We run aerial camera crews for film, roof and power-line work, and hire in every aircraft.
We want a quadcopter camera drone with a two-axis stabilised camera mount, which our own workshop will assemble and repair.

1. Volume is 60 a year. Parts and bought-in work should cost at most €3,500 each without the camera, with no more than €5,000 of tooling in all.
2. It carries our mirrorless camera: 400 g, body 110 x 63 x 28 mm, lens barrel 61 mm, 1/4-20 UNC tripod thread, micro-HDMI. Longer lenses bring camera and lens to 0.8 kg.
3. The camera tilts from 40° up to 120° down, and stays level through 40° of aircraft roll each way. Video in hover shows no visible shake. The aircraft itself turns for panning.
4. Take-off mass is at most 6.4 kg with the heaviest camera. With that camera it hovers for 25 minutes and lands with a fifth of its charge left.
5. It fits within 1.1 m square over the turning propellers, and 450 mm in height, for our landing pads and van racks.
6. A touchdown at 1.4 m/s on a smooth floor or on grass leaves no lasting damage to aircraft or camera.
7. It flies outdoors in light rain.
8. In the field, the camera mount comes off by hand. A damaged arm with its motor is exchanged for a spare with hex keys, without soldering or gluing.
9. It works with what we own: chargers for 22.2 V six-cell lithium-ion packs with XT90 plugs, 2.4 GHz control, 868 MHz telemetry and 5.8 GHz analogue video. It holds position by satellite navigation.

---

**Weight, power and flight time**

Laminated carbon plates and shells would give about 4.8 kg with the 400 g camera. Laminated shells need moulds and hours of hand work for each aircraft, which the cost limits don't favour, so the shells are formed polycarbonate. The plates are aluminium, which takes clinch fasteners where carbon plate would crack. I estimate 5.5 kg that way, and 5.9 kg with the 0.8 kg camera.

Four 18-inch propellers sweep 0.66 m². Ideal hover power at 58 N is 58^1.5 / √(2 × 1.2 × 0.66) = 351 W. At 53% overall efficiency that is about 665 W, or 30 A at 22.2 V. Two 10 Ah packs, four fifths used, last 16 / 30 h = 32 minutes.

**Layout**

| Choice | Taken | Rejected | Reason |
|---|---|---|---|
| Propellers | 18 inch, motors 520 mm apart | 13 inch | Power rises by 18/13: 41 A, 23 minutes |
| Energy | two packs in parallel | one pack | 1 kg lighter, but 8 Ah at 23 A lasts 21 minutes |
| Arms | straight, sliding into sockets | folding | Nobody asked for folding, and a hinge softens an arm that is already flexible |
| Body | closed hull and canopy | open plates | Rain would reach boards and plugs |
| Legs | bent, hardened steel tube | moulded carbon rod | The curve would need a mould |

Neighbouring propeller tips pass about 60 mm apart: 520 − 457 mm, less 3 mm between front and rear for the motors' lean.

**Rotors and arms**

Each hovering motor takes 166 W and, at 80%, delivers about 133 W at 390 rad/s: 0.34 N m, against 0.5 N m rated. At 330 rpm/V a motor gives 0.029 N m/A, so the 26 A limit allows 0.75 N m for the full 31 N of thrust. Four times 31 N is 2.1 times the weight.

An arm is bought carbon tube, 20 mm outside and 18 mm inside. At the socket's mouth, 255 mm from the motor, thrust causes 31 × 255 / 270 = 29 MPa. Stiffness is the weaker side. With about 17 N/mm at the motor and a 0.3 kg pod, the arm rings near √(17,000 / 0.3) / 2π = 38 Hz. Hover is at 390 / 2π = 62 Hz, so the rotors pass through this mode at spin-up.

Each pod leans 3° about its arm. In hover, 14.5 N × sin 3° × 0.368 m adds 0.28 N m of yaw torque to the motor's 0.34 N m. The cross screw that holds the arm sets this lean.

**A frame that does not rely on the hull**

Nylon sockets stand between a 1.2 mm floor plate and a 2 mm deck. Metal limiters carry the belly screws' clamp through the hull, which hangs on rubber washers outside that joint. Polycarbonate therefore stays out of the arm joints.

A smooth-floor landing spreads the legs and pulls the sockets apart. I estimate 550 N at a socket. Its 13.7 mm spigot bears over 0.9 mm of the floor plate. Alone it would see 550 / (13.7 × 0.9) = 45 MPa, close to what nylon bears, but friction under the socket's screws takes an estimated 330 N of the load.

**Legs that spring back**

At 1.4 m/s the legs absorb 5.8 J, plus about 1.7 J as the weight sinks 30 mm. Each is 6 x 1.2 mm tube in an arc of 285 mm radius. I estimate 1,370 MPa at 1.6 m/s, against a yield of 1,550 MPa at 50 HRC; annealed stainless would stay bent. Hardening follows bending, so no forming stress remains. The price is 186 g for four legs.

**Camera mount**

The gimbal hangs on four wire-rope isolators at 45°, which cannot pull apart as rubber balls can. Both axes are direct drive, so there is no gear play.

- Pitch: 0.4 kg of extra lens, 38 mm ahead of the axis, asks 0.15 N m before rebalancing. The motor is rated at 0.18 N m.
- Roll: the worst pose is with the camera pointing straight down and rolled 45°. The same lens then acts 36 mm beside the axis and asks 0.14 N m of 0.25 N m.
- Slots let the camera slide 18 mm sideways and 27 mm back, to restore balance.
- Roll bearings: about 1.25 kg hangs 95 mm ahead of the rear bearing, and the two stand 14.5 mm apart. Each g puts 12.3 × 95 / 14.5 = 80 N on the front one. On grass the feet grip and the legs act as stiff arches, for which I estimate 20 g at the camera. That is 1,600 N, against a static rating of about 2,200 N.
- The fork's far arm runs on a pin in a 695 bearing. A screw in the pin's end stops the arm springing off sideways.

**How the pieces are made**

| Pieces | Material | Process and what it asks |
|---|---|---|
| Hull, canopy | PC, 1 mm | Formed over plugs; walls lean so that they release |
| Sockets, cowls, cups, rim ring, mast, tees, gimbal mount, hanger, yoke, smaller nylon parts | PA12 | Laser-sintered without moulds; hollows need powder exits, close bores are drilled |
| Floor plate, deck, motor and propeller plates, isolator plate, cage frames | aluminium 6061-T6, 1.2 to 3 mm | Laser-cut; holes for clinch fasteners drilled |
| Battery tray | aluminium 5052-H32, 2 mm | Laser-cut, two stops bent with a 2 mm inner radius |
| Cage side plates, bridge, camera tray | aluminium 6061-T6 | Milled from two sides, ends tapped |
| Thumb screws, idler pin | aluminium 7075-T6 | Turned |
| Cage spacers, idler housing | aluminium 6061-T6 | Turned |
| Legs | 42CrMo4 tube | Bent, hardened, phosphated, painted |
| Skids; cross sleeves | aluminium 6061-T6; stainless 304 | Sawn tube |
| Power and lamp boards | FR4 | Ordered as circuit boards to our layout |
| Gasket | foam | Cut from sheet |

Motors, propellers, speed controllers, packs, radios, control boards, isolators and fasteners are bought.

**Leads and rain**

Each arm holds a supply pair and a signal lead. A stainless sleeve keeps them off the cross screw, and a slit rubber bung closes the tube. Their plugs lie in the dry hull. The potted speed controller sits in the pod, where rain drains past sealed plugs. Hull vents face down. The satellite receiver and compass stand on a nose mast, away from the power leads. Fine leads pass through both hollow gimbal shafts, and a converter in the cage turns HDMI into analogue video.

**Assembly and field repair**

Floor plate, sockets, boards and deck go into the hull first. Arms are completed at the bench and slid in, then come rim ring, tray, legs, gimbal, propellers, packs and canopy.

To change an arm, the crew lifts off the canopy and packs and removes the tray's four screws. They then undo one cross screw and one pinch screw, unplug the leads and slide the arm out. Four thumb screws and one plug free the gimbal.

**Check against the brief**

1. Volume and cost: not costed. Sintered nylon, laser-cut plate and simple forming plugs keep tooling down, but quotes must show at most €3,500 an aircraft and €5,000 of tooling before release.
2. Camera: met for the body, barrel, thread and HDMI. The 110 x 63 mm body and 61 mm barrel pass the cage's 146 x 79 mm window, the 1/4-20 screw enters 5 mm, and the lead has a micro-HDMI plug. The 0.8 kg load is within both motors' ratings.
3. Movement: 45° up, 135° down and 45° of roll each way by design. The cage passes the thumb screws by only about 4 mm, so the full travel is to be tested with the isolators swaying; if they touch, the thumb screws must be shortened. Shake is to be tested too, because of the 38 Hz arm mode.
4. Mass: 5.9 kg estimated, to be weighed. Hover: 32 minutes calculated, to be tested.
5. Size: met, about 980 mm square of 1,100 mm allowed, and 388 mm high of 450 mm.
6. Touchdown: not met with the camera turned, to be tested with it level. The camera cage stands 62 mm clear and may sink an estimated 51 mm. Rolled 45°, its corner is only about 16 mm up, and tilted 45° up, its tray is about 50 mm up, so the camera must be levelled in both axes before landing. Before release, the flight controller must be made to do this by itself; how it tells a landing from a low shot is to be worked out. The model doesn't have this levelling yet.
7. Light rain: not met for the camera, to be tested for the rest; the hull is shielded, not sealed. The camera, its plugs and the video converter stand bare in the cage. They need a rain cover, which is still to be designed.
8. Field service: met, by hand for the gimbal and with hex keys for an arm. A spare arm's motor must turn the right way for its corner; turning wrongly, it would flip the aircraft at take-off, close to the crew. The crew therefore sets nothing: each time the packs are plugged in, the flight controller sends every speed controller the direction for its corner. This needs all arms wired and set alike, so the workshop checks at the bench, without a propeller, that each new or repaired arm's motor turns the same way. Propellers are still handed, and either hand fits any motor; the wrong one would push down and flip the aircraft too. The workshop therefore fits each spare arm's propeller after that check, and marks the arm with the two corners it suits. The crew must still match this mark to the corner, so a mix-up remains possible. This hazard stays open: before release, the cross holes in arms and sockets must be placed differently for each hand, so that a wrong arm can't be screwed in. So far all four arms are drawn alike.
9. Packs, plugs and radio bands: met, with six-cell 22.2 V packs, XT90-S plugs, and radios for 2.4 GHz control, 868 MHz telemetry and 5.8 GHz video. Position hold is to be tested.

design.py (build123d, millimetres) builds the pieces and their assembly, and ends with product, the parts list, where each made piece names the folder of its shop programs. Its other words: bodies: what moves as one, the first standing still; joins: how the copies of a body hold; joints: a tree, each at 0 in the pose drawn; cables: drawn only; order: each copy with the way it comes from, and how far; show: about six seconds of the product at work; yearly: how many are made in a year; spec: the ratings, loads, sizes and flows of such a product; drives: what moves each axis; tools: tool points with their payload; balances: it walks, flies, swims or balances. Part 1 of 4:

FILE: design.py
"""Camera quadcopter with a closed round body, fixed skids and a two-axis gimbal. The nose points to -y."""

import functools
import math
from collections import namedtuple

from build123d import *


# ---------------------------------------------------------------- sizes

# Rotors, in the order front left, front right, rear right, rear left
MOTOR_SPACING = 520
ARM_Z = 286
ARM_BEARINGS = (-45, -135, 135, 45)
HANDS = (1, -1, 1, -1)  # 1 turns clockwise from above
POD_ROLL = 3  # about the arm, so that thrust adds to the yaw torque
BLADE_ANGLES = (90, 99, 96, 80)
REACH = MOTOR_SPACING / math.sqrt(2)

# Hull, rim and canopy
SHELL_WALL = 1
HULL_R, HULL_Z, SEAM_Z, HULL_CORNER, HULL_DRAFT = 119, 257, 306, 23, 4
RIM_R, RIM_FLANGE, RIM_LIP_R, RIM_BORE_R, RIM_SKIRT, RIM_LIP = 120, 1.4, 117, 115.6, 5, 7  # lip and skirt
GASKET_T, GASKET_WIDTH, GASKET_SQUEEZE = 3, 2.8, 0.85  # the canopy's edge sinks 28% into the foam
CANOPY_Z = SEAM_Z + RIM_FLANGE + GASKET_T - GASKET_SQUEEZE
FLANK_R, FLANK_CENTRE_Z = 120, 294
DOME_R, DOME_Z = 450, 379
SPINE_R, SPINE_Z, SPINE_TOP, SPINE_SLOPE, CANOPY_BLEND = 270, 388, 54, 35, 5
BUTTON_D, BUTTON_HOLE, BUTTON_Z, BUTTON_PROUD, BUTTON_COVER_D = 15.4, 16, 335, 0.9, 25
LATCH_ANGLE, LATCH_T, LATCH_KNEE, LATCH_TIP, LATCH_SLOT = 10, 2, (113.7, 327), (106.8, 345), 1.5
KEY_D, KEY_Z, KEY_R, KEY_FOOT, KEY_PLAY = 5, 319.5, 106, (11, 1.2), 0.4  # the pegs that turn the canopy onto its buttons
FORK_ANGLE, FORK_T, FORK_TIP, FORK_MOUTH = 16, 2.4, (109.5, 334), 26

# Centre frame
FLOOR_T, FLOOR_R, FLOOR_ARM = 1.2, 93, 42
FLOOR_WEB = 60  # the web between the front arms reaches so far ahead, past the sockets' spigots and short of the vent
FLOOR_Z = HULL_Z + SHELL_WALL
SOCKET_Z = FLOOR_Z + FLOOR_T
DECK_Z, DECK_T, DECK_SIZE, DECK_CORNER, DECK_TAIL = 299, 2, 156, 26, 100
DECK_REACH, DECK_WINDOW_Y, DECK_ACCESS = (116, 60), 62, 10  # windows for fingers at the plugs, and holes for the cross screws
SOCKET_FROM, SOCKET_TO, SOCKET_D = 58, 113, 24
PILLAR_X, PILLAR_Y, PILLAR_D, WEB_T, KEEL_T = (66, 86), 15.5, 8, (2.4, 6), 5
ARM_BORE, CROSS_X, CROSS_SEAT, CROSS_LENGTH, CROSS_HOLE = 20.1, 76, 14.6, 30, 3.1  # the cross screw clocks an arm and keeps it in
CROSS_SLEEVE = (4, 19.4)  # bonded across the arm, it keeps the leads off the cross screw
FOOT_X, FOOT_D, FOOT_PLAY, FOOT_PAD = 80, 14, 0.3, (17, 3)  # the spigot under each socket, which takes the shear off its screws
BELLY_LIMITER, BELLY_FLANGE, BELLY_WASHER_T, BELLY_CLEAR = (5, 2.2), (9, 0.8), 1.5, 6  # the rubber washer under the limiter's head is squeezed 20%
PINCH_X, PINCH_EARS, PINCH_SLIT, PINCH_FROM, WASHER_T = 104, (-6.2, 5.5), 1.2, 92, 0.5
GLUE_GAP, LEAD_IN = 0.4, 0.3  # the gap is on the diameter, and outlasts the sintering's scatter
M3_CLEAR, M25_CLEAR, M4_CLEAR, CLINCH_HOLE = 3.4, 2.9, 4.5, 4.2
INSERT_LENGTH, INSERT_DEPTH = 4, 5.5

# Arms and pods; a pod's origin is where the motor's axis crosses the arm's
ARM_D, ARM_WALL, ARM_LENGTH, ARM_TIP = 20, 1, 300, -4  # wall and ends
ARM_FROM = REACH + ARM_TIP - ARM_LENGTH
PEG_D, PEG_X, PEG_LENGTH, PEG_Z = 3, -25, 6, -14
BUNG_D, BUNG_T, BUNG_X = 19.5, 6, -10.5  # free size: the arm's bore squeezes it on to the leads
ARM_LEADS = ((-4.2, 2, 2.6), (0.5, 4.5, 2.6), (4, -1, 1.6))  # plus, minus and signal in the bung: across, up, diameter
COLLAR_D, COLLAR_TO = 26, 126
COLLAR_RING, COLLAR_GROOVE, COLLAR_RING_X = (ARM_D, 2), (23.1, 2.7), 120.8  # O-ring, squeezed 22%
POD_R, POD_WALL, POD_NECK, POD_NECK_D = 35, 1.3, -41, 25
SLEEVE_D, SLEEVE_FROM = 23.4, -31
COWL_SIDE = ((POD_R, 0), (34, 15), (30.8, 28))
COWL_TOP, COWL_MOUTH_R = 29.5, 28
CUP_SIDE = ((POD_R, 0), (33.7, -13.5), (31.2, -27))
CUP_BOTTOM = CUP_SIDE[-1][1]
PLATE_SCREWS, LIMITER, LIMITER_FLANGE = [(x * 15, y * 16) for x in (1, -1) for y in (1, -1)], (5, 9), (7.5, 1)
CUP_SCREWS, CUP_SCREW_SEAT = [(-5, 25), (-5, -25)], -4
MOTOR_PLATE_Z, MOTOR_PLATE_T, MOTOR_PLATE_D = 12, 2, 54
MOTOR_Z = MOTOR_PLATE_Z + MOTOR_PLATE_T
PHASE_R, PHASE_D, PHASE_PITCH, PHASE_SLOT, PHASE_GATE, AIR_SLOT = 20.8, 3, 3.5, (13.4, 6.4), 10, (12, 5)
GROMMET_WALL, GROMMET_LIP, SLIT = 1.2, 0.8, 0.1
ESC_X, ESC_Z, ESC_SIZE, ESC_SINK, ESC_EAR_T = -4, -17.5, (30, 36, 5.5), (26, 30, 4), 2  # its top face lies at ESC_Z
ESC_SCREWS, ESC_SUPPLY, ESC_PHASES, ESC_SIGNAL, ESC_LAMP = [(5, 21.6), (5, -21.6)], (-3, -13.6), (1.2, 0), (3, 10.5), (7.6, 13.8)
SUPPLY_PITCH, SIGNAL_GLAND, LAMP_SOCKET, LAMP_PLUG = 3.6, (3, 4), (4.6, 5), (6.4, 1, 8)  # the plug's diameter, and its ends above the case
BOOT_WALL, BOOT_GRIP, BOOT_SKIRT, BOOT_BACK = 1, 0.3, 3.4, 1.5  # free size: the motor's plug and its socket stretch it
BOOT_ROOM = 1.5  # all round the boot, so that it holds no water and the plug is home before it bottoms
XT30, MR30, PLUG_NOSE, PLUG_GRIP, PLUG_POLES = (10.2, 5.2), (11.9, 5.2), 6, 9, 5  # Amass XT30 and MR30 connectors
LAMP_Z, LAMP_X, BEZEL_D, BEZEL_FACE = -20, 25, 7, 33.4
LAMP_BOARD, LAMP_BOARD_SHIFT, LAMP_PAD_RISE, LAMP_PAD_PITCH, LEAD_PITCH, LEAD_HOLE, BOARD_T = (18, 13), 2, 5.5, 4.2, 2.54, 0.9, 1.6

# Outrunners
Motor = namedtuple("Motor", "d height base_d core_d core_z core_h teeth poles bearing seats bore stub base_circle bell_circle")
BASE_CIRCLE, BELL_CIRCLE, MOTOR_FLANGE, BEARING_TUBE, BELL_WALL, AIR_GAP, SPOKES = 25, 19, 4, 1.5, 1, 0.3, 7
ROTOR_MOTOR = Motor(53, 22.5, 33, 47, 6, 10, 18, 24, (5, 11, 5), (2, 11.5), 0, 0, BASE_CIRCLE, 0)
ROLL_MOTOR = Motor(58, 22, 58, 52, 6.5, 8, 18, 24, (15, 28, 7), (-4, 10.5), 9, 12, 41, 36)  # its two 6902 bearings bear 27 g with the heaviest camera
PITCH_MOTOR = Motor(45, 21, 45, 39, 6.5, 8, 12, 14, (8, 16, 5), (1.5, 11), 6.5, 8, BASE_CIRCLE, BELL_CIRCLE)

# Propeller, 18 x 6.1 inch: radius, chord, leading edge ahead and above, blade angle, thickness
BLADE = ((8, 13, 6.5, 0, 0, 3), (19, 16, 7.5, 1, 9, 3), (36, 27, 10, 3, 19, 3), (58, 38, 13, 4, 20, 3), (86, 38, 13, 4, 15, 2.8),
         (125, 32, 11, 3.8, 11, 2.3), (170, 23, 8, 3.8, 8, 1.8), (204, 15, 5, 4, 7, 1.4), (221, 9, 3, 4, 6, 1.1), (228.6, 4, 1, 4, 6, 0.8))
HUB_D, HUB_T, HUB_BORE, HUB_SCREWS, PROP_PLATE_D, PROP_PLATE_T = 22, 3.5, 4, 12, 20, 2

# Antenna mast: y, z, rise of the axis in degrees, diameter
MAST = ((-106, 277, 5, 26), (-123, 281, 22, 25), (-139, 294, 50, 21), (-151, 313, 61, 19), (-163, 337, 68, 21), (-170, 357, 80, 23), (-171, 366, 90, 25))
MAST_WALL, MAST_SCREW_X, MAST_SCREW_Z, MAST_BORE, MAST_SEAT_Y, BACKING_Y = 1.6, 7.5, 279, 6, -117.5, -112.5
MAST_BED = 0.04  # the film of silicone under its foot
HEAD_Y, HEAD_Z, HEAD_R, HEAD_RISE, HEAD_DROP, HEAD_LIP_R = MAST[-1][0], 371, 35.5, 12, 9, 30
GNSS_D, GNSS_Z, HEAD_SCREWS, HEAD_SCREW_SEAT = 44, 369.5, ((25.5, 0), (-25.5, 0)), -2
BACKING, BACKING_T = (44, 36), 3

# Landing gear
SKID_X, SKID_Z, SKID_D, SKID_WALL, SKID_LENGTH = 206, 5.5, 8, 1, 416
STRUT_Y, STRUT_R, STRUT_ANGLE = 67, 285, 57
STRUT_D, STRUT_WALL = 6, 1.2
STRUT_FOOT_Z, STRUT_BEND_Z = 11, 22
STRUT_TOP, STRUT_ENTRY = 33, 14  # the straight end in the socket, and how far before it the bores begin
STRUT_BORE, LOCK_ALONG, LOCK_BOSS, LOCK_HOLE, KEY_HOLE = STRUT_D + 0.1, 29, 7.4, 2.7, 8  # the screw that pins a strut's tip
TEE_D, TEE_LENGTH, TEE_NECK_D, TEE_TOP = 11, 36, 9.6, 27
CAP_D, CAP_BORE, CAP_DEPTH = 9.6, 7.7, 7

# Batteries and boards
BATTERY, BATTERY_GAP = (65, 150, 45), 1  # twelve 21700 cells, three wide, two high and two long, with their board
TRAY_Z, TRAY_T, TRAY_STOP, TRAY_STOP_WIDTH = DECK_Z + 6, 2, 14, 90
TRAY_SCREWS = [(x, y) for x in (-69, 69) for y in (-18, 18)]
STRAP_Y, STRAP_WIDTH, STRAP_T = 42, 20, 1.2
XT90, XT90_X, XT90_Y, XT90_SCREWS, XT90_POLES = (21, 10), 20, 91, 30, 11
POWER_Z, POWER_SIZE, POWER_CORNER, STACK_SQUARE, SOFT_MOUNT = FLOOR_Z + 8, 84, 9, 45, 14
POWER_TOP = POWER_Z + BOARD_T
ARM_PLUG_Y, SOCKET_PINS, SOCKET_LUGS = 24, (8, PLUG_POLES, 1.9), (3, 11, 1)  # XT30PW: behind the board's edge, apart, hole
BATTERY_PADS, BATTERY_PAD_Y = (4.2, 12.6), 35
BELLY_PAD, AVIONICS_PAD, VIDEO_PAD = (-23, 36), (0, -35), (24, 37)
FLIGHT_Z, FLIGHT_SIZE = POWER_TOP + SOFT_MOUNT, 54
BELLY_Y, BELLY_SIZE, BELLY_LENGTH, BELLY_HOLE = 76, (15.9, 6.9), (-10, 7), 22  # Micro-Fit 3.0 panel housing, 2 x 5
BELLY_CATCH, BELLY_ARM = (3, 1), (0.8, 1.4, 2.1)  # the catch for the plug's latch; a snap arm's back, face and barb, from the housing's end
RADIO, RADIO_X, RADIO_Y, RECEIVER_AT = (22, 30, 7), 22, 63, (-76, 0)
WHIP_AT, ANTENNAS, ANTENNA_HOLE = (-80, 26), [(RADIO_X, 85), (-RADIO_X, 85)], 6.5  # SMA bulkheads
VENT_AT, VENT_D = ((66, -14), (66, 0), (66, 14), (0, -66)), 4

# Gimbal mount and isolators
THUMB_SQUARE, THUMB_D, KNOB_D, KNOB_T, KNOB_Z, THUMB_SEAT_Z, THUMB_THREAD = 96, 8, 14, 4, 204.5, 250, 14
THUMB_RING, THUMB_RING_SEAT = (3.5, 2), (9, 1.5)  # O-ring, squeezed 25%
MOUNT_R, MOUNT_Z, MOUNT_TOP, MOUNT_BOSS_D = 57, 237, 250, 13
MOUNT_RIB_R = 71  # the ribs from the bosses to the isolators' arms reach so far
ISOLATOR_BEARING, ISOLATOR_R, ISOLATOR_Z, ISOLATOR_LEAN, ISOLATOR_H, ISOLATOR_BLOCK = -30, 93, 238, 45, 21, 11
PAD_T, PAD_WIDTH = 4, 12
CROSS_Z, CROSS_T, CROSS_R, CROSS_ARM = 215, 3, 92, 10
CROSS_ROOT = 30  # the arms widen to this at the centre
BRACKET_FROM, BRACKET_T, BRACKET_SCREWS = 73, 6, (77.5, 86)
CONTROL_SQUARE, CONTROL_SIZE, CONTROL_Z, COVER_SIZE, COVER_TOP, COVER_SEAT = 30.5, 40, CROSS_Z + 8, 46, 233, 228

# Gimbal; yoke and cage have their origin where the two axes cross
AXES_Y, AXES_Z = -8, 108.5
ROLL_POSE, PITCH_POSE = 2, 6
ROLL_RANGE, PITCH_RANGE, OVERRUN = (-45, 45), (-45, 135), 3  # from level, pitch counting downward; the stops lie so far beyond
HANGER = ((CROSS_Z, 2, 42), (204, 16, 53), (186, 39, 75), (166, 61, 97), (150, 74, 110), (140, 79, 114.5))  # z, front, back
HANGER_WIDTH, HANGER_WALL, HANGER_SCREWS, HANGER_BORE, HANGER_BORE_Y = 26, 2.2, [(x, y) for x in (-8, 8) for y in (15, 35)], 8, 30  # wall, screws and bore
HOUSING_SIZE, HOUSING_CORNER, HOUSING_DEPTH, HOUSING_RIM, HOUSING_FLOOR, HOUSING_LID_T, HOUSING_SCREWS = 46, 11, 20, 3.2, 7, 2, ((-17.5, 0), (17.5, 0))
HOUSING_BORE, LID_HOLE, YOKE_POST_D = 20, 6.5, 11
SPIGOT, STUB_LENGTH = (15.7, 11.2, 1.2), 2  # pilots: a ring into the pitch motor's base, and the end of each gimbal motor's hollow shaft
YOKE_X, YOKE_BACK, YOKE_T, YOKE_H, YOKE_CORNER, YOKE_WALL = 109, 80, 12, 37, 26, 1.8
YOKE_INNER = YOKE_X - YOKE_T
HOUSING_Y = AXES_Y + YOKE_BACK + ROLL_MOTOR.height
ROLL_STOP_R, ROLL_STOP_D, ROLL_STOP_LENGTH, PITCH_STOP_R, STOP_GROOVE, PITCH_LEAD_Y = 38, 10, 16, 12, (4.4, 4), 16
IDLER_BEARING, IDLER_SEAT, IDLER_D, IDLER_FLANGE, IDLER_LENGTH = (5, 13, 4), 5, PITCH_MOTOR.stub, (32, 2), 15.5
IDLER_HOUSING, IDLER_BORE, IDLER_SHOULDER = (16, 7), 11, 10.5
RETAINER_LENGTH, RETAINER_WASHER, RETAINER_HOLE = 6, (8, 0.6), 9  # the M2.5 screw in the idler pin's end, and the way to it through the yoke
SEAT_PRESS, IDLER_PLAY = 0.015, 0.02  # the 695 bearing is pressed into an N7 seat, and floats on its pin between shoulder and washer
CAGE_X, CAGE_Z, CAGE_SIZE, CAGE_CORNER, CAGE_WINDOW, CAGE_T, CAGE_GAP = -10, 4.5, (170, 92), 9, (146, 79), 2, 41
SIDE_X, SIDE_T, SIDE_BOSS, SIDE_BOSS_D, SIDE_SPAN, SIDE_SCREWS = 81, 6, 2, 30, (-22, 42), (34.5, 16.5)
SIDE_WINDOW, SIDE_WINDOW_Z = (22, 21), 28
SPACER_D, SPACER_Z, CAGE_THREAD = 6, -30, 7
BRIDGE_X, BRIDGE_Z, BRIDGE_WIDTH, BAR_T = -16, 47, 20, 6
BRIDGE_POCKET = (15, 20, 4.5)  # in its underside
SENSOR, SENSOR_AT, SENSOR_SCREWS = (18, 20, 5), (-45, -3), 10  # under the camera tray
SHELF_X, SHELF_Z, SHELF_LENGTH, SHELF_SCREWS, SHELF_WINDOW, SHELF_WINDOW_AT = -17, -38, 80, 70, (44, 18), (7, -8)
TONGUE_X, TONGUE_WIDTH, TONGUE_TO, TONGUE_BLEND = -7, 22, 42, 6.5
CAMERA, CAMERA_X, CAMERA_FRONT, LENS_X, LENS_D, LENS_LENGTH = (110, 28, 63), -22, -4, -13, 61, 34
RISER = (40, 24, 8)  # sets the lens in the middle of the frames' window, which then passes a barrel of 78 mm
CAMERA_Z = SHELF_Z + BAR_T / 2 + RISER[2]
TRIPOD_Y, TRIPOD_D, TRIPOD_SCREW, TRIPOD_SLOT, TRIPOD_TRAVEL = 8, 6.35, 19, 6.6, (18, 27)  # 1/4-20 UNC tripod thread; it slides so far toward +x and +y
PORT, PORT_Y, PORT_Z, PORT_PLUG = (5, 6.4, 2.8), 10, (CAMERA_Z + 14, CAMERA_Z + 24), (13, 10.5, 6.5)  # micro-HDMI and remote
CONVERTER, CONVERTER_Z = (24, 32, 6), 27

UP, DOWN = (Align.CENTER, Align.CENTER, Align.MIN), (Align.CENTER, Align.CENTER, Align.MAX)
CUT = Mode.SUBTRACT


# ---------------------------------------------------------------- features that many pieces share

def polar(r, degrees):
    return r * math.cos(math.radians(degrees)), r * math.sin(math.radians(degrees))


def square(side):
    return [(x * side / 2, y * side / 2) for x, y in ((1, 1), (-1, 1), (-1, -1), (1, -1))]


def bolt_circle(d):
    return square(d / math.sqrt(2))


def on_arms(points):
    """Points given along and across an arm, for all four arms, in plan."""
    return [tuple(Vector(*p).rotate(Axis.Z, a))[:2] for a in ARM_BEARINGS for p in points]


def outline(*corners, plane=Plane.XZ):
    """A sketch through corners (u, v), or (u, v, radius) where they are rounded."""
    with BuildSketch(plane) as sketch:
        Polygon(*[c[:2] for c in corners], align=None)
        for u, v, *radius in corners:
            if radius:
                fillet(sketch.vertices().sort_by_distance((u, v, 0))[0], radius[0])
    return sketch.sketch


def rod(a, b, d, mode=Mode.ADD):
    way = Vector(b) - Vector(a)
    with Locations(Plane(a, z_dir=way)):
        Cylinder(d / 2, way.length, align=UP, mode=mode)


def posts(points, z0, z1, d, mode=Mode.ADD):
    with Locations(*[(x, y, min(z0, z1)) for x, y in points]):
        Cylinder(d / 2, abs(z1 - z0), align=UP, mode=mode)


def block(xs, ys, zs, mode=Mode.ADD):
    with Locations((sum(xs) / 2, sum(ys) / 2, sum(zs) / 2)):
        Box(*(abs(b - a) for a, b in (xs, ys, zs)), mode=mode)


def holes(points, d):
    with Locations(*points):
        Circle(d / 2, mode=CUT)


CENTRE = [(0, 0)]


# ---------------------------------------------------------------- body

def hull_radius(z, inset=0.0):
    return HULL_R - inset - (SEAM_Z - z) * math.tan(math.radians(HULL_DRAFT))


@functools.cache
def hull_body(inset=0.0, top=SEAM_Z):
    """The hull as a solid, less a skin of inset."""
    z = HULL_Z + inset
    with BuildPart() as body:
        revolve(outline((0, z), (hull_radius(z, inset), z, HULL_CORNER - inset), (hull_radius(top, inset), top), (0, top)), Axis.Z)
    return body.part


def strut_top(x_side=1, y_side=1):
    """Where a strut's arc ends, and the way its straight end runs from there into the hull."""
    out, rise = polar(STRUT_R, STRUT_ANGLE)
    dz, dx = polar(1, STRUT_ANGLE)
    return Vector(x_side * (SKID_X - STRUT_R + out), y_side * STRUT_Y, STRUT_BEND_Z + rise), Vector(-x_side * dx, 0, dz)


def strut_lock(x_side=1, y_side=1):
    """Where a leg screw's axis meets the strut's, and the way from there out through the belly."""
    start, way = strut_top(x_side, y_side)
    return start + way * LOCK_ALONG, Vector(-x_side * way.Z, 0, -abs(way.X))


def strut_entry(x_side, y_side):
    start, way = strut_top(x_side, y_side)
    return start - way * STRUT_ENTRY, way


def key_holes(z):
    """Where the leg screws and their key pass a height."""
    return [tuple(at + out * (z - at.Z) / out.Z)[:2] for at, out in (strut_lock(x, y) for x, y in square(2))]


BELLY_HOLES = on_arms([(PILLAR_X[1], s * PILLAR_Y) for s in (1, -1)])


def hull_holes():
    """Every hole of the hull: a point outside, the way in, the diameter and the depth."""
    floor = [(p, BELLY_CLEAR) for p in BELLY_HOLES] + [(p, M4_CLEAR) for p in square(THUMB_SQUARE)]
    floor += [((0, BELLY_Y), BELLY_HOLE), (WHIP_AT, 3)] + [(p, VENT_D) for p in VENT_AT] + [(p, ANTENNA_HOLE) for p in ANTENNAS]
    floor += [(p, KEY_HOLE) for p in key_holes(HULL_Z + SHELL_WALL / 2)]
    found = [(Vector(*p, HULL_Z), Vector(0, 0, 1), d, 6) for p, d in floor]
    found += [(Vector(*polar(HULL_R, a), ARM_Z), Vector(*polar(-1, a)), ARM_D + 0.5, 12) for a in ARM_BEARINGS]
    found += [(*strut_entry(x, y), STRUT_D + 0.8, 20) for x, y in square(2)]
    return found + [(Vector(x, -HULL_R, MAST_SCREW_Z), Vector(0, 1, 0), d, 8) for x, d in ((-MAST_SCREW_X, M3_CLEAR), (0, MAST_BORE), (MAST_SCREW_X, M3_CLEAR))]


def make_hull():
    """The lower shell. It is no part of the frame's joints: the belly screws' limiters pass through it, and rubber washers hold it up."""
    with BuildPart() as hull:
        add(hull_body())
        add(hull_body(SHELL_WALL, SEAM_Z + 1), mode=CUT)
        for at, way, d, depth in hull_holes():
            rod(at - way, at + way * depth, d, CUT)
    return hull.part


@functools.cache
def canopy_body(inset=0.0, bottom=CANOPY_Z):
    """The canopy as a solid, less a skin of inset: spherical flanks, a shallow dome, and an arched spine from nose to tail."""
    top, arch = SPINE_Z - inset, Axis((0, 0, SPINE_Z - SPINE_R), (1, 0, 0))
    edge = SPINE_TOP / 2 - inset * math.tan(math.radians(SPINE_SLOPE / 2))
    run, drop = polar(40, SPINE_SLOPE)
    with BuildPart() as body:
        with BuildSketch(Plane.XZ):
            with Locations((0, DOME_Z - DOME_R)):
                Circle(DOME_R - inset)
            with Locations((0, bottom)):
                Rectangle(FLANK_R + 10, 100, align=(Align.MIN, Align.MIN), mode=Mode.INTERSECT)
        revolve(axis=Axis.Z)
        spine = outline((-edge - run, top - drop), (edge + run, top - drop), (edge, top, 25 - inset), (-edge, top, 25 - inset))
        revolve(spine.rotate(arch, -25), arch, 50)
        fillet([e for e in body.edges(Select.NEW) if e.center().Z > DOME_Z - 8 and abs(e.center().Y) < 60], 2 * CANOPY_BLEND + inset)
        with Locations((0, 0, FLANK_CENTRE_Z)):
            Sphere(FLANK_R - inset, mode=Mode.INTERSECT)
        flank = max((f for f in body.faces() if f.geom_type == GeomType.SPHERE), key=lambda f: f.area)
        fillet([e for e in flank.edges() if e.bounding_box().min.Z > bottom + 1], CANOPY_BLEND - inset)
    return body.part


def make_canopy():
    """The lid over the batteries, with a hole fore and aft for the latch buttons."""
    with BuildPart() as canopy:
        add(canopy_body())
        add(canopy_body(SHELL_WALL, CANOPY_Z - 1), mode=CUT)
        for side in (1, -1):
            rod((0, side * (FLANK_R - 12), BUTTON_Z), (0, side * FLANK_R, BUTTON_Z), BUTTON_HOLE, CUT)
    return canopy.part


def latch_button(side):
    """Its face follows the canopy's flank. The gasket lifts the canopy until its holes bear on the buttons."""
    z = BUTTON_Z - (BUTTON_HOLE - BUTTON_D) / 2 + 0.02
    with BuildPart() as button:
        rod((0, 0, z), (0, side * FLANK_R, z), BUTTON_D)
        with Locations((0, 0, FLANK_CENTRE_Z)):
            Sphere(FLANK_R + BUTTON_PROUD, mode=Mode.INTERSECT)
            Sphere(FLANK_R - 3, mode=CUT)
    return button.part


def make_rim_ring():
    """Stiffens the hull's edge, seats the gasket and centres the canopy; two spring arms carry the latch buttons, which the canopy's flank pushes aside as it goes on.
    Before that, a fork at each side catches the canopy's key from 5 degrees askew, and turns it to the buttons."""
    low, flange, seat, top = SEAM_Z - RIM_SKIRT, SEAM_Z + GLUE_GAP / 2, SEAM_Z + RIM_FLANGE, SEAM_Z + RIM_LIP
    skirt, root = SHELL_WALL + GLUE_GAP / 2, RIM_LIP_R - 0.2
    face = [(root, low), (root, top - 1), LATCH_KNEE, LATCH_TIP]
    arm = outline(*face, *[(r - LATCH_T, z) for r, z in face[::-1]])
    face = [(RIM_BORE_R + 0.6, low), (RIM_BORE_R + 0.6, top - 3), FORK_TIP]
    fork = outline(*face, *[(r - FORK_T, z) for r, z in face[::-1]])
    half = [((KEY_D + KEY_PLAY) / 2, KEY_Z - KEY_D, 2), ((KEY_D + KEY_PLAY) / 2, KEY_Z + 2, 3), (FORK_MOUTH / 2, FORK_TIP[1]), (FORK_MOUTH / 2, FORK_TIP[1] + 1)]
    with BuildPart() as ring:
        revolve(outline((RIM_BORE_R, low), (hull_radius(low, skirt) - 0.5, low), (hull_radius(low + 1, skirt), low + 1), (hull_radius(flange, skirt), flange), (RIM_R, flange),
                        (RIM_R, seat), (RIM_LIP_R, seat), (RIM_LIP_R, top - 0.4), (RIM_LIP_R - 0.4, top), (RIM_BORE_R, top)), Axis.Z)
        for turn in (0, 180):
            revolve(fork.rotate(Axis.Z, turn - FORK_ANGLE / 2), Axis.Z, FORK_ANGLE)
        extrude(outline(*half, *[(-y, *rest) for y, *rest in half[::-1]], plane=Plane.YZ), RIM_R, both=True, mode=CUT)
        for s in (1, -1):
            revolve(arm.rotate(Axis.Z, 90 * s - LATCH_ANGLE / 2), Axis.Z, LATCH_ANGLE)
            with PolarLocations(RIM_LIP_R, 2, 90 * s - LATCH_ANGLE / 2, 2 * LATCH_ANGLE), Locations((0, 0, seat + 0.5)):
                Box(30, LATCH_SLOT, LATCH_TIP[1] - seat, align=UP, mode=CUT)
            add(latch_button(s))
    return ring.part


def make_canopy_key():
    """A peg on a foot, bonded inside the canopy while that is latched, so that the fork places it."""
    (foot, thick), skin = KEY_FOOT, FLANK_R - SHELL_WALL
    with BuildPart() as key:
        rod((KEY_R, 0, KEY_Z), (FLANK_R, 0, KEY_Z), foot)
        with Locations((0, 0, FLANK_CENTRE_Z)):
            Sphere(skin - thick, rotation=(0, 0, 180), mode=CUT)
        rod((KEY_R, 0, KEY_Z), (FLANK_R, 0, KEY_Z), KEY_D)
        chamfer(key.edges().sort_by(Axis.X)[0], 0.5)
        with Locations((0, 0, FLANK_CENTRE_Z)):
            Sphere(skin, rotation=(0, 0, 180), mode=Mode.INTERSECT)
    return key.part


def make_gasket():
    with BuildPart() as gasket:
        with BuildSketch():
            Circle(RIM_R)
            Circle(RIM_R - GASKET_WIDTH, mode=CUT)
        extrude(amount=GASKET_T)
    return gasket.part


def make_floor_plate():
    """Ties the feet of the arm sockets, and carries the board stack. Its tail cools the radios, grounds their antennas and holds the belly socket.
    A landing pulls the left and right sockets apart: the tail ties the rear pair, and a web the front pair."""
    with BuildPart() as plate:
        with BuildSketch() as sketch:
            for turn in (45, -45):
                Rectangle(3 * FLOOR_R, FLOOR_ARM, rotation=turn)
            for reach in (FLOOR_R, -FLOOR_WEB):
                Polygon((0, 0), (reach, reach), (-reach, reach), align=None)
            Circle(FLOOR_R, mode=Mode.INTERSECT)
            fillet([v for v in sketch.vertices() if v.Y < abs(v.X) + 1], 4)
            holes(key_holes(FLOOR_Z + FLOOR_T / 2), KEY_HOLE)
            with Locations((0, BELLY_Y)):
                RectangleRounded(BELLY_SIZE[0] + 2 * BELLY_ARM[1] + 0.3, BELLY_SIZE[1] + 0.4, 0.3, mode=CUT)
                with Locations((0, BELLY_SIZE[1] / 2)):
                    RectangleRounded(BELLY_CATCH[0] + 1.2, 2 * BELLY_CATCH[1] + 1, 0.3, mode=CUT)  # the socket's catch passes here
            holes(on_arms([(FOOT_X, 0)]), FOOT_D)
            holes(CENTRE, 44)
            holes(on_arms([(49, 0)]), 20)
            holes(ANTENNAS, ANTENNA_HOLE)
            holes(square(STACK_SQUARE), CLINCH_HOLE)
            holes(square(THUMB_SQUARE), M4_CLEAR)
            holes(BELLY_HOLES, M3_CLEAR)
        extrude(amount=FLOOR_T)
    return plate.part


DECK_SCREWS = on_arms([(x, s * PILLAR_Y) for x in PILLAR_X for s in (1, -1)])
XT90_PLACES = [(s * XT90_X, XT90_Y) for s in (1, -1)]
XT90_HOLES = [(x + s * XT90_SCREWS / 2, y) for x, y in XT90_PLACES for s in (1, -1)]


def make_deck():
    """Ties the tops of the arm sockets, and carries the battery tray and sockets."""
    with BuildPart() as deck:
        with BuildSketch() as sketch:
            Rectangle(DECK_SIZE, DECK_SIZE)
            chamfer(sketch.vertices(), DECK_CORNER)
            Rectangle(86, DECK_TAIL, align=(Align.CENTER, Align.MIN))
            fillet(sketch.vertices(), 4)
            RectangleRounded(POWER_SIZE + 2, POWER_SIZE + 2, 9, mode=CUT)  # unplugged, the boards lift out through it
            RectangleRounded(*DECK_REACH, 6, mode=CUT)
            with Locations((0, DECK_WINDOW_Y), (0, -DECK_WINDOW_Y)):
                RectangleRounded(48, 18, 6, mode=CUT)  # the battery sockets pass the rear one
            holes(on_arms([(CROSS_X, 0)]), DECK_ACCESS)
            with Locations(*XT90_PLACES):
                RectangleRounded(XT90[0] + 0.4, XT90[1] + 0.4, 1, mode=CUT)
            holes(DECK_SCREWS + XT90_HOLES, M3_CLEAR)
            holes(TRAY_SCREWS, CLINCH_HOLE)
        extrude(amount=DECK_T)
    return deck.part


TRAY_WIDTH, TRAY_LENGTH = 2 * BATTERY[0] + BATTERY_GAP, BATTERY[1] + 2 * TRAY_T


def tray_floor():
    """The tray's flat part, with its ears and windows."""
    with BuildSketch() as floor:
        RectangleRounded(TRAY_WIDTH, TRAY_LENGTH - 4 * TRAY_T, 6)
        RectangleRounded(2 * TRAY_SCREWS[-1][0] + 10, 2 * TRAY_SCREWS[-1][1] + 18, 4)
        fillet([v for v in floor.vertices() if abs(v.X) == TRAY_WIDTH / 2 and abs(v.Y) < STRAP_Y], 4)
        Rectangle(TRAY_STOP_WIDTH, TRAY_LENGTH - 2 * TRAY_T)
        with GridLocations(55, 47, 2, 3):
            RectangleRounded(47, 36, 9, mode=CUT)
        holes(TRAY_SCREWS, M3_CLEAR)
    return floor.sketch


def make_battery_tray():
    """A stop is bent up at each end."""
    start, inner = TRAY_LENGTH / 2 - TRAY_T, TRAY_LENGTH / 2
    with BuildPart() as tray:
        extrude(tray_floor(), TRAY_T)
        for s in (1, -1):
            extrude(outline((s * (start - 1), 0), (s * (inner + TRAY_T), 0, 2 * TRAY_T), (s * (inner + TRAY_T), TRAY_STOP), (s * inner, TRAY_STOP), (s * inner, TRAY_T, TRAY_T),
                            (s * (start - 1), TRAY_T), plane=Plane.YZ), TRAY_STOP_WIDTH / 2, both=True)
    return tray.part


def socket_bores(hand):
    """A socket's drilled bores, for the strut and for the cross screw: mouth, the way in, diameter and depth. The cross screw's lean sets the pod's roll."""
    entry, way = (v.rotate(Axis.Z, 45 * hand) for v in strut_entry(1, -hand))
    lean = Vector(0, 0, 1).rotate(Axis.X, -hand * POD_ROLL)
    return (entry, way, STRUT_BORE, STRUT_ENTRY + STRUT_TOP), (Vector(CROSS_X, 0, ARM_Z) + lean * CROSS_SEAT, -lean, CROSS_HOLE, CROSS_LENGTH + 0.8)


def pinch_place(hand):
    """The pinch screw stands on the side away from the strut."""
    return PINCH_X, -hand * (SOCKET_D / 2 + 2.5)


def arm_socket(hand):
    """Takes an arm and a strut between floor plate and deck; x runs along the arm from the aircraft's centre. Its mouth is slit, and a pinch screw draws it onto the arm.
    A spigot under it stands in the floor plate."""
    (entry, way, _, deep), (cross, down, _, _) = socket_bores(hand)
    lock, out = (v.rotate(Axis.Z, 45 * hand) for v in strut_lock(1, -hand))
    thumb, pinch, (low, high) = [(THUMB_SQUARE / math.sqrt(2), 0)], pinch_place(hand), (ARM_Z + z for z in PINCH_EARS)
    inner, outer = ([(x, s * PILLAR_Y) for s in (1, -1)] for x in PILLAR_X)
    bore, relief, lip = ARM_BORE / 2, ARM_BORE / 2 + 0.3, ARM_D / 2 - 1.5
    with BuildPart() as socket:
        rod((SOCKET_FROM, 0, ARM_Z), (SOCKET_TO, 0, ARM_Z), SOCKET_D)
        posts(outer, SOCKET_Z, DECK_Z, PILLAR_D)
        posts(inner, ARM_Z - 4, DECK_Z, PILLAR_D)
        posts(thumb, SOCKET_Z, ARM_Z, 10)
        for x, t in zip(PILLAR_X, WEB_T):
            block((x - t / 2, x + t / 2), (-PILLAR_Y, PILLAR_Y), (SOCKET_Z, DECK_Z))
        block((PILLAR_X[0], SOCKET_TO - 6), (-KEEL_T / 2, KEEL_T / 2), (SOCKET_Z, ARM_Z))
        rod(cross, cross + down * (CROSS_LENGTH + 3), PILLAR_D)
        rod(entry, entry + way * (deep + 3.5), STRUT_D + 6)
        rod(entry, entry + way * (STRUT_ENTRY + 22), STRUT_D + 10)  # thick where a landing levers the strut against its mouth
        rod(lock, lock + out * LOCK_BOSS, 8)
        posts([pinch], low, high, PILLAR_D)
        block((PINCH_X - PILLAR_D / 2, PINCH_X + PILLAR_D / 2), (0, pinch[1]), (low, high))
        posts([(FOOT_X, 0)], SOCKET_Z, SOCKET_Z + FOOT_PAD[1], FOOT_PAD[0])
        add(hull_body(SHELL_WALL + FLOOR_T, DECK_Z + 5), mode=Mode.INTERSECT)
        posts([(FOOT_X, 0)], FLOOR_Z + 0.1, SOCKET_Z, FOOT_D - FOOT_PLAY)
        chamfer(socket.edges().sort_by(Axis.Z)[0], 0.2)
        revolve(outline((SOCKET_FROM, 0), (SOCKET_TO, 0), (SOCKET_TO, bore + 0.6), (SOCKET_TO - 0.6, bore), (ARM_FROM + 3, bore), (ARM_FROM + 3, relief), (ARM_FROM, relief),
                        (ARM_FROM, lip), (SOCKET_FROM + 1, lip), (SOCKET_FROM, lip + 1), plane=Plane.XZ.shift_origin((0, 0, ARM_Z))), Axis((0, 0, ARM_Z), (1, 0, 0)), mode=CUT)
        block((PINCH_FROM, SOCKET_TO), (0, 2 * pinch[1]), (ARM_Z - PINCH_SLIT / 2, ARM_Z + PINCH_SLIT / 2), CUT)
        rod((PINCH_FROM, 0, ARM_Z), (PINCH_FROM, -hand * SOCKET_D / 2, ARM_Z), 2 * PINCH_SLIT, CUT)
        posts([pinch], low, high, M3_CLEAR, CUT)
        posts([pinch], low, low + INSERT_LENGTH, 4, CUT)
        for at, along, d, depth in socket_bores(hand):
            rod(at - along, at + along * depth, d, CUT)
        rod(cross, cross + down * (INSERT_LENGTH + 1), 4, CUT)
        rod(lock, lock + out * LOCK_BOSS, 3.5, CUT)
        rod(lock + out * LOCK_BOSS, lock + out * 25, 6, CUT)  # room for the insert's iron and the screw's head
        posts(inner + outer, DECK_Z - INSERT_DEPTH, DECK_Z, 4, CUT)
        posts(outer, SOCKET_Z, SOCKET_Z + INSERT_DEPTH, 4, CUT)
        posts(thumb, SOCKET_Z, SOCKET_Z + 7.5, 5, CUT)
    return socket.part


def make_arm_socket_cw():
    return arm_socket(1)


def make_arm_socket_ccw():
    return arm_socket(-1)


def make_arm():
    """Carbon tube, ordered to length with a hole for the cross sleeve and one for the pod's peg. With its pod it rings at about 40 Hz, two thirds of the rotors' speed in hover."""
    with BuildPart() as arm:
        with BuildSketch(Plane.YZ):
            Circle(ARM_D / 2)
            Circle(ARM_D / 2 - ARM_WALL, mode=CUT)
        extrude(amount=ARM_LENGTH)
        posts([(CROSS_X - ARM_FROM, 0)], -ARM_D, ARM_D, CROSS_SLEEVE[0] + 0.1, CUT)
        posts([(REACH + PEG_X - ARM_FROM, 0)], -ARM_D, 0, PEG_D + 0.1, CUT)
    return arm.part


def make_cross_sleeve():
    """Bonded across the arm before the leads go in, so that the cross screw never meets them. An XT30 plug passes beside it."""
    d, length = CROSS_SLEEVE
    with BuildPart() as sleeve:
        Cylinder(d / 2, length)
        Cylinder(CROSS_HOLE / 2, length, mode=CUT)
    return sleeve.part


def make_arm_bung():
    """A rubber insert round the leads, which keeps the pod's rain out of the arm and the hull. Each lead is pressed in through a slit, which the arm's bore squeezes shut."""
    with BuildPart() as bung:
        posts(CENTRE, 0, BUNG_T, BUNG_D)
        chamfer(bung.edges().filter_by(GeomType.CIRCLE), 1.5)
        for across, up, d in ARM_LEADS:
            posts([(across, up)], 0, BUNG_T, d, CUT)
            with Locations(Location((across, up), math.degrees(math.atan2(up, across)))):
                Box(BUNG_D / 2, SLIT, BUNG_T, align=(Align.MIN, Align.CENTER, Align.MIN), mode=CUT)
    return bung.part


def make_arm_collar():
    """Bonded over the arm's hole in the hull. Its O-ring seals on the arm, and lets it slide out."""
    bore, start, groove = (ARM_D + GLUE_GAP) / 2, HULL_R - 6, COLLAR_GROOVE[0] / 2
    near, far = (COLLAR_RING_X + s * COLLAR_GROOVE[1] / 2 for s in (-1, 1))
    with BuildPart() as collar:
        revolve(outline((start, bore), (near, bore), (near, groove), (far, groove), (far, bore), (COLLAR_TO - 0.5, bore), (COLLAR_TO, bore + 0.5), (COLLAR_TO, COLLAR_D / 2 - 1),
                        (HULL_R, COLLAR_D / 2 + 0.5), (start, COLLAR_D / 2 + 1), plane=Plane.XZ.shift_origin((0, 0, ARM_Z))), Axis((0, 0, ARM_Z), (1, 0, 0)))
        add(hull_body().rotate(Axis.Z, 180), mode=CUT)
    return collar.part


# ---------------------------------------------------------------- pods

def pod_body(side, end, inset=0.0):
    """Half a pod as a solid, from the seam to the height end, less a skin of inset."""
    with BuildPart() as body:
        with BuildSketch(Plane.XZ) as sketch:
            with BuildLine():
                flank = ThreePointArc(*[(r - inset, z) for r, z in side])
                corner = [] if side[-1][1] == end else [(side[-1][0] - inset - 1.5, end)]
                Polyline(flank @ 1, *corner, (0, end), (0, side[0][1]), flank @ 0)
            make_face()
            fillet(sketch.vertices().sort_by_distance((side[-1][0], side[-1][1], 0))[0], 2)
        revolve(axis=Axis.Z)
    return body.part


def pod_neck(s):
    """The half of the neck round the arm above (s = 1) or below the seam."""
    with BuildPart() as neck:
        revolve(outline((POD_NECK, 0), (-29, 0), (-29, POD_NECK_D / 2 + 2), (-32, POD_NECK_D / 2 + 2), (-36, POD_NECK_D / 2, 5), (POD_NECK, POD_NECK_D / 2 - 0.5, 0.8), plane=Plane.XY), Axis.X)
        split(bisect_by=Plane.XY, keep=Keep.TOP if s > 0 else Keep.BOTTOM)
    return neck.part


def pod_ribs(bosses, z0, z1):
    """A rib from each screw boss to the wall."""
    with BuildPart() as ribs:
        for x, y in bosses:
            with Locations(Location((x, y, min(z0, z1)), math.degrees(math.atan2(y, x)))):
                Box(POD_R, POD_WALL, abs(z1 - z0), align=(Align.MIN, Align.CENTER, Align.MIN))
    return ribs.part


def make_pod_cowl():
    """Shrouds the motor, and carries its plate and the speed controller. Its sleeve is bonded all round the arm, a peg clocks it, and a lip covers the tube's edge."""
    ledge, seat, lip = MOTOR_PLATE_Z - 1.2, MOTOR_PLATE_Z - LIMITER[1], ARM_D / 2 - ARM_WALL
    with BuildPart() as cowl:
        add(pod_body(COWL_SIDE, COWL_TOP))
        add(pod_body(COWL_SIDE, COWL_SIDE[-1][1], POD_WALL), mode=CUT)
        posts(CENTRE, MOTOR_Z, COWL_TOP, 2 * COWL_MOUTH_R, CUT)
        pilot = MOTOR_PLATE_D / 2 + 0.25
        revolve(outline((24.5, ledge), (33.6, ledge), (33.5, MOTOR_Z - 0.5), (pilot + 0.4, MOTOR_Z - 0.5), (pilot, MOTOR_Z - 1), (pilot, MOTOR_PLATE_Z), (24.5, MOTOR_PLATE_Z)), Axis.Z)
        posts([(PHASE_R - 3.5, 0)], ledge, MOTOR_PLATE_Z, 20, CUT)  # room for the grommet
        add(pod_ribs(PLATE_SCREWS + ESC_SCREWS + CUP_SCREWS, seat, MOTOR_PLATE_Z) & pod_body(COWL_SIDE, COWL_TOP, POD_WALL / 2))
        posts(PLATE_SCREWS, seat, MOTOR_PLATE_Z, 9)
        for x, y in PLATE_SCREWS[:2]:  # ribs from the outer bosses to the inner ones, and on to the sleeve
            block((-x, x), (y - 0.8, y + 0.8), (seat, ledge))
            block((-x - 2, 2 - x), (y / 2, y), (seat, 8))
        posts(CUP_SCREWS, 0, 7, 8)
        posts(ESC_SCREWS, ESC_Z, 8, 7)
        for x, y in ESC_SCREWS:
            block((CUP_SCREWS[0][0], PLATE_SCREWS[0][0]), (math.copysign(PLATE_SCREWS[0][1], y), y), (seat, seat + 1.5))
            block((x - 1, x + 1), (math.copysign(PLATE_SCREWS[0][1], y), y), (seat, 8))
        add(pod_neck(1))
        revolve(outline((SLEEVE_FROM, 0), (ARM_TIP, 0), (ARM_TIP, lip), (ARM_TIP + 1.5, lip, 0.6), (ARM_TIP + 1.5, SLEEVE_D / 2), (SLEEVE_FROM, SLEEVE_D / 2), plane=Plane.XY), Axis.X)
        posts([(PEG_X, 0)], PEG_Z, 0, 7)
        posts(CENTRE, MOTOR_PLATE_Z, MOTOR_Z + 1, 2 * pilot, CUT)
        rod((POD_NECK, 0, 0), (ARM_TIP, 0, 0), ARM_D + GLUE_GAP, CUT)
        posts([(PEG_X, 0)], PEG_Z, 0, PEG_D + 0.1, CUT)
        posts(PLATE_SCREWS, seat, MOTOR_PLATE_Z, LIMITER[0] + GLUE_GAP, CUT)
        posts(CUP_SCREWS, 0, INSERT_DEPTH, 4, CUT)
        posts(ESC_SCREWS, ESC_Z, ESC_Z + 9, 2.4, CUT)  # for 2.9 mm tapping screws
    return cowl.part


def make_pod_cup():
    """A cover that holds the lamp and bears no thrust. The speed controller's fins stand in its floor's window, where the motor draws its air in and rain drains out."""
    floor, lip = CUP_BOTTOM + POD_WALL, POD_R - POD_WALL - 0.3
    with BuildPart() as cup:
        add(pod_body(CUP_SIDE, CUP_BOTTOM))
        add(pod_body((*CUP_SIDE[:2], (CUP_SIDE[2][0] + 0.3, floor)), floor, POD_WALL), mode=CUT)
        revolve(outline((lip - 1, -2), (lip + 0.6, -4), (lip + 0.6, 0), (lip, 0), (lip, 1.6), (lip - 0.3, 2), (lip - 1, 2)), Axis.Z)
        block((-POD_R, 0), (-16, 16), (0, 3), CUT)
        add(pod_ribs(CUP_SCREWS, -10, 0) & pod_body(CUP_SIDE, CUP_BOTTOM, POD_WALL / 2))
        posts(CUP_SCREWS, CUP_BOTTOM + 0.5, 0, 8.6)
        add(pod_neck(-1))
        rod((LAMP_X + 2, 0, LAMP_Z), (BEZEL_FACE - 1, 0, LAMP_Z), BEZEL_D + 3)
        with Locations((BEZEL_FACE - 2.2, 0, LAMP_Z + 7.5)):
            Sphere(3.2)
        rod((POD_NECK, 0, 0), (ARM_TIP, 0, 0), ARM_D + GLUE_GAP, CUT)
        rod((SLEEVE_FROM - 0.4, 0, 0), (ARM_TIP, 0, 0), SLEEVE_D + 0.8, CUT)
        rod((LAMP_X, 0, LAMP_Z), (POD_R, 0, LAMP_Z), BEZEL_D + GLUE_GAP, CUT)
        rod((BEZEL_FACE - 1, 0, LAMP_Z), (POD_R, 0, LAMP_Z), BEZEL_D + 2.1, CUT)
        posts(CUP_SCREWS, CUP_BOTTOM, 0, M3_CLEAR, CUT)
        posts(CUP_SCREWS, CUP_BOTTOM, CUP_SCREW_SEAT, 6.4, CUT)
        with BuildSketch(Plane.XY.offset(CUP_BOTTOM)), Locations((ESC_X, 0)):
            RectangleRounded(ESC_SINK[0] + 6, ESC_SINK[1] + 3, 2)
        extrude(amount=POD_WALL, mode=CUT)
    return cup.part


def make_motor_plate():
    """The slot for the motor's leads is open to the edge: they are laid in from the side, and their plug stays on. It fits either way round."""
    with BuildPart() as plate:
        with BuildSketch() as sketch:
            Circle(MOTOR_PLATE_D / 2)
            holes(CENTRE, 12)
            holes(bolt_circle(BASE_CIRCLE), M3_CLEAR)
            holes(PLATE_SCREWS, CLINCH_HOLE)
            for angle, slot in zip((0, 180, 90, 270), (PHASE_SLOT, PHASE_SLOT, AIR_SLOT, AIR_SLOT)):
                with Locations(polar(PHASE_R, angle)):
                    SlotOverall(*slot, rotation=angle + 90, mode=CUT)
            with PolarLocations(MOTOR_PLATE_D / 2, 2):
                Rectangle(MOTOR_PLATE_D - 2 * PHASE_R, PHASE_GATE, mode=CUT)
            fillet([v for v in sketch.vertices() if abs(abs(v.Y) - PHASE_GATE / 2) < 0.01 and abs(v.X) > PHASE_R], 0.8)
        extrude(amount=MOTOR_PLATE_T)
    return plate.part


HUB_HOLES = [(s * HUB_SCREWS / 2, 0) for s in (1, -1)]


def make_propeller_plate():
    with BuildPart() as plate:
        with BuildSketch():
            Circle(PROP_PLATE_D / 2)
            holes(CENTRE, HUB_BORE + 0.2)
            holes(HUB_HOLES, M3_CLEAR)
        extrude(amount=PROP_PLATE_T)
    return plate.part

def make_lamp_bezel():
    """z = 0 is the back of the lamp's flange."""
    face, bore = BEZEL_FACE - LAMP_X, (5 + GLUE_GAP) / 2
    with BuildPart() as bezel:
        revolve(outline((bore, 1), (BEZEL_D / 2 - 0.1, 1), (BEZEL_D / 2, 1.4), (BEZEL_D / 2, face - 1), (4.3, face - 1), (4.3, face, 0.4), (2.9, face), (bore, face - 1)), Axis.Z)
    return bezel.part


LAMP_BOARD_HOLES = [(s * pitch / 2, y) for y, pitch in ((0, LEAD_PITCH), (LAMP_PAD_RISE, LAMP_PAD_PITCH)) for s in (-1, 1)]


def make_lamp_board():
    with BuildPart() as board:
        with BuildSketch():
            with Locations((0, LAMP_BOARD_SHIFT)):
                Rectangle(*LAMP_BOARD)
            holes(LAMP_BOARD_HOLES, LEAD_HOLE)
        extrude(amount=BOARD_T)
    return board.part


def socket_holes(behind, apart, _):
    return [(x * (POWER_SIZE / 2 - behind), y * ARM_PLUG_Y + s * apart / 2) for x, y in square(2) for s in (1, -1)]


def make_power_board():
    with BuildPart() as board:
        with BuildSketch() as sketch:
            Rectangle(POWER_SIZE, POWER_SIZE)
            chamfer(sketch.vertices(), POWER_CORNER)
            holes(square(STACK_SQUARE), 3.2)
            for pins in (SOCKET_PINS, SOCKET_LUGS):
                holes(socket_holes(*pins), pins[2])
            holes([(s * x, BATTERY_PAD_Y) for x in BATTERY_PADS for s in (1, -1)], 3.75)  # 12 AWG
        extrude(amount=BOARD_T)
    return board.part


# ---------------------------------------------------------------- antenna mast

def mast_body(stations, inset=0.0):
    with BuildPart() as body:
        for y, z, rise, d in stations:
            ahead, up = polar(1, rise)
            with BuildSketch(Plane((0, y, z), x_dir=(1, 0, 0), z_dir=(0, -ahead, up))):
                Circle(d / 2 - inset)
        loft()
    return body.part


def head_body(inset=0.0):
    """The lens-shaped head as a solid, about its own centre."""
    with BuildPart() as body:
        with BuildSketch(Plane.XZ):
            with BuildLine():
                rim = HEAD_R - 2.5 * inset
                Spline((0, HEAD_RISE - inset), (20, 8.6 - inset), (rim, 0), tangents=((1, 0), (0.25, -1)))
                Spline((rim, 0), (24, inset - 6), (0, inset - HEAD_DROP), tangents=((-0.25, -1), (-1, 0)))
                Line((0, inset - HEAD_DROP), (0, HEAD_RISE - inset))
            make_face()
        revolve(axis=Axis.Z)
    return body.part


HEAD_AT = Pos(0, HEAD_Y, HEAD_Z)
MAST_SCREWS = (-MAST_SCREW_X, MAST_SCREW_X)


def make_mast():
    """A hollow stalk from the hull's nose to the dish that holds the satellite receiver, away from the power leads. Foot and lid are bedded in neutral silicone."""
    with BuildPart() as mast:
        add(HEAD_AT * head_body())
        split(bisect_by=Plane.XY.offset(HEAD_Z), keep=Keep.BOTTOM)
        add(mast_body(MAST))
        add(hull_body(-MAST_BED), mode=CUT)
        revolve(outline((HEAD_LIP_R - 2, -1), (HEAD_LIP_R, -1), (HEAD_LIP_R, 1.2), (HEAD_LIP_R - 0.4, 1.6), (HEAD_LIP_R - 2, 1.6)).moved(HEAD_AT), Axis((0, HEAD_Y, 0), (0, 0, 1)))
        seat = GNSS_Z - HEAD_Z
        revolve(outline((0, -6), (10, -6), (GNSS_D / 2 - 2, -4.5), (GNSS_D / 2 - 2, seat), (GNSS_D / 2 + 0.2, seat), (GNSS_D / 2 + 0.2, 0), (HEAD_LIP_R - 1.2, 0), (HEAD_LIP_R - 1.2, 2), (0, 2)).moved(HEAD_AT),
                Axis((0, HEAD_Y, 0), (0, 0, 1)), mode=CUT)
        add(mast_body(((-126, 283, 27, 13), *MAST[2:]), MAST_WALL), mode=CUT)
        rod((0, MAST[0][0], MAST_SCREW_Z), (0, -122, MAST_SCREW_Z), MAST_BORE, CUT)
        rod((0, -117, MAST_SCREW_Z - 0.5), (0, -130, 285), MAST_BORE + 1, CUT)
        for x in MAST_SCREWS:
            rod((x, MAST[0][0], MAST_SCREW_Z), (x, MAST_SEAT_Y - INSERT_DEPTH, MAST_SCREW_Z), 4, CUT)
        for d, top in ((2.6, 0), (4.8, HEAD_SCREW_SEAT)):
            posts([(x, HEAD_Y + y) for x, y in HEAD_SCREWS], HEAD_Z - HEAD_DROP, HEAD_Z + top, d, CUT)
    return mast.part


def make_mast_lid():
    with BuildPart() as lid:
        add(head_body())
        add(head_body(MAST_WALL), mode=CUT)
        split(bisect_by=Plane.XY, keep=Keep.TOP)
        revolve(outline((HEAD_LIP_R + 0.1, 0), (HEAD_R - 2, 0), (HEAD_LIP_R + 0.1, 3.2)), Axis.Z)
        posts(CENTRE, 0, 2, 2 * HEAD_LIP_R + GLUE_GAP, CUT)
        posts(HEAD_SCREWS, 0, 5.6, 5.4)
        posts(HEAD_SCREWS, 0, 5.2, 1.8, CUT)  # for 2.2 mm tapping screws
    return lid.part


def make_mast_backing():
    """Bonded inside the hull, where it spreads a knock on the mast over the thin skin."""
    with BuildPart() as backing:
        with BuildSketch(Plane.XZ.offset(HULL_R)), Locations((0, MAST_SCREW_Z + 1)):
            RectangleRounded(*BACKING, 6)
        extrude(amount=-30)
        add(hull_body(SHELL_WALL + BACKING_T), mode=CUT)
        posts(CENTRE, HULL_Z, SEAM_Z, 2 * (HULL_R - 14), CUT)  # blunts the lower edge
        with BuildSketch(Plane.XZ.offset(-BACKING_Y)), Locations((0, MAST_SCREW_Z + 1)):
            RectangleRounded(26, 13, 3)
        extrude(amount=8)
        add(hull_body(SHELL_WALL), mode=Mode.INTERSECT)
        for x, d in (*[(x, M3_CLEAR) for x in MAST_SCREWS], (0, MAST_BORE)):
            rod((x, -HULL_R, MAST_SCREW_Z), (x, BACKING_Y, MAST_SCREW_Z), d, CUT)
            rod((x, BACKING_Y, MAST_SCREW_Z), (x, BACKING_Y + 5, MAST_SCREW_Z), 6.4, CUT)
    return backing.part


# ---------------------------------------------------------------- landing gear

def make_strut():
    """Stands at its foot and arches toward -x. The leg screw stands in the hole in its tip.
    The four take 9 J, a touchdown at 1.6 m/s, in about 30 mm on a smooth floor, at 1370 MPa at most against a yield of 1550."""
    foot = Vector(SKID_X, STRUT_Y, STRUT_FOOT_Z)
    end, way = strut_top()
    with BuildPart() as strut:
        with BuildLine():
            leg = Line((0, 0, 0), (0, 0, STRUT_BEND_Z - STRUT_FOOT_Z))
            TangentArc(leg @ 1, end - foot, tangent=(0, 0, 1))
            Line(end - foot, end - foot + way * STRUT_TOP)
        with BuildSketch():
            Circle(STRUT_D / 2)
            Circle(STRUT_D / 2 - STRUT_WALL, mode=CUT)
        sweep()
        lock, out = strut_lock()
        rod(lock - foot - out * STRUT_D, lock - foot + out * STRUT_D, LOCK_HOLE, CUT)
    return strut.part


def make_tee():
    """Joins a strut to the skid, which runs along y through the origin."""
    half, top, bore = TEE_LENGTH / 2, TEE_TOP - SKID_Z, (SKID_D + GLUE_GAP) / 2
    with BuildPart() as tee:
        revolve(outline((0, -half), (TEE_D / 2, -half, 0.5), (TEE_D / 2, half, 0.5), (0, half), plane=Plane.XY), Axis.Y)
        revolve(outline((0, 0), (TEE_NECK_D / 2 + 0.6, 0), (TEE_NECK_D / 2, top, 0.6), (0, top)), Axis.Z)
        extrude(outline((-half + 4, 4), (half - 4, 4), (3, 14), (-3, 14), plane=Plane.YZ), 1.2, both=True)
        revolve(outline((0, -half), (bore + 0.3, -half), (bore, 0.5 - half), (bore, half - 0.5), (bore + 0.3, half), (0, half), plane=Plane.XY), Axis.Y, mode=CUT)
        seat, socket = STRUT_FOOT_Z - SKID_Z, (STRUT_D + GLUE_GAP) / 2
        revolve(outline((0, seat), (socket, seat), (socket, top - 0.5), (socket + 0.4, top), (0, top)), Axis.Z, mode=CUT)
    return tee.part


def make_skid():
    with BuildPart() as skid:
        with BuildSketch(Plane.XZ):
            Circle(SKID_D / 2)
            Circle(SKID_D / 2 - SKID_WALL, mode=CUT)
        extrude(amount=SKID_LENGTH / 2, both=True)
    return skid.part


# ---------------------------------------------------------------- gimbal mount

def isolator_point(along, across=0.0):
    """Radius and height of a point so far down an isolator's axis from its middle, and so far across it, upward."""
    c, s = polar(1, ISOLATOR_LEAN)
    return ISOLATOR_R + along * c + across * s, ISOLATOR_Z - along * s + across * c


ISOLATOR_BEARINGS = [ISOLATOR_BEARING + 90 * k for k in range(4)]
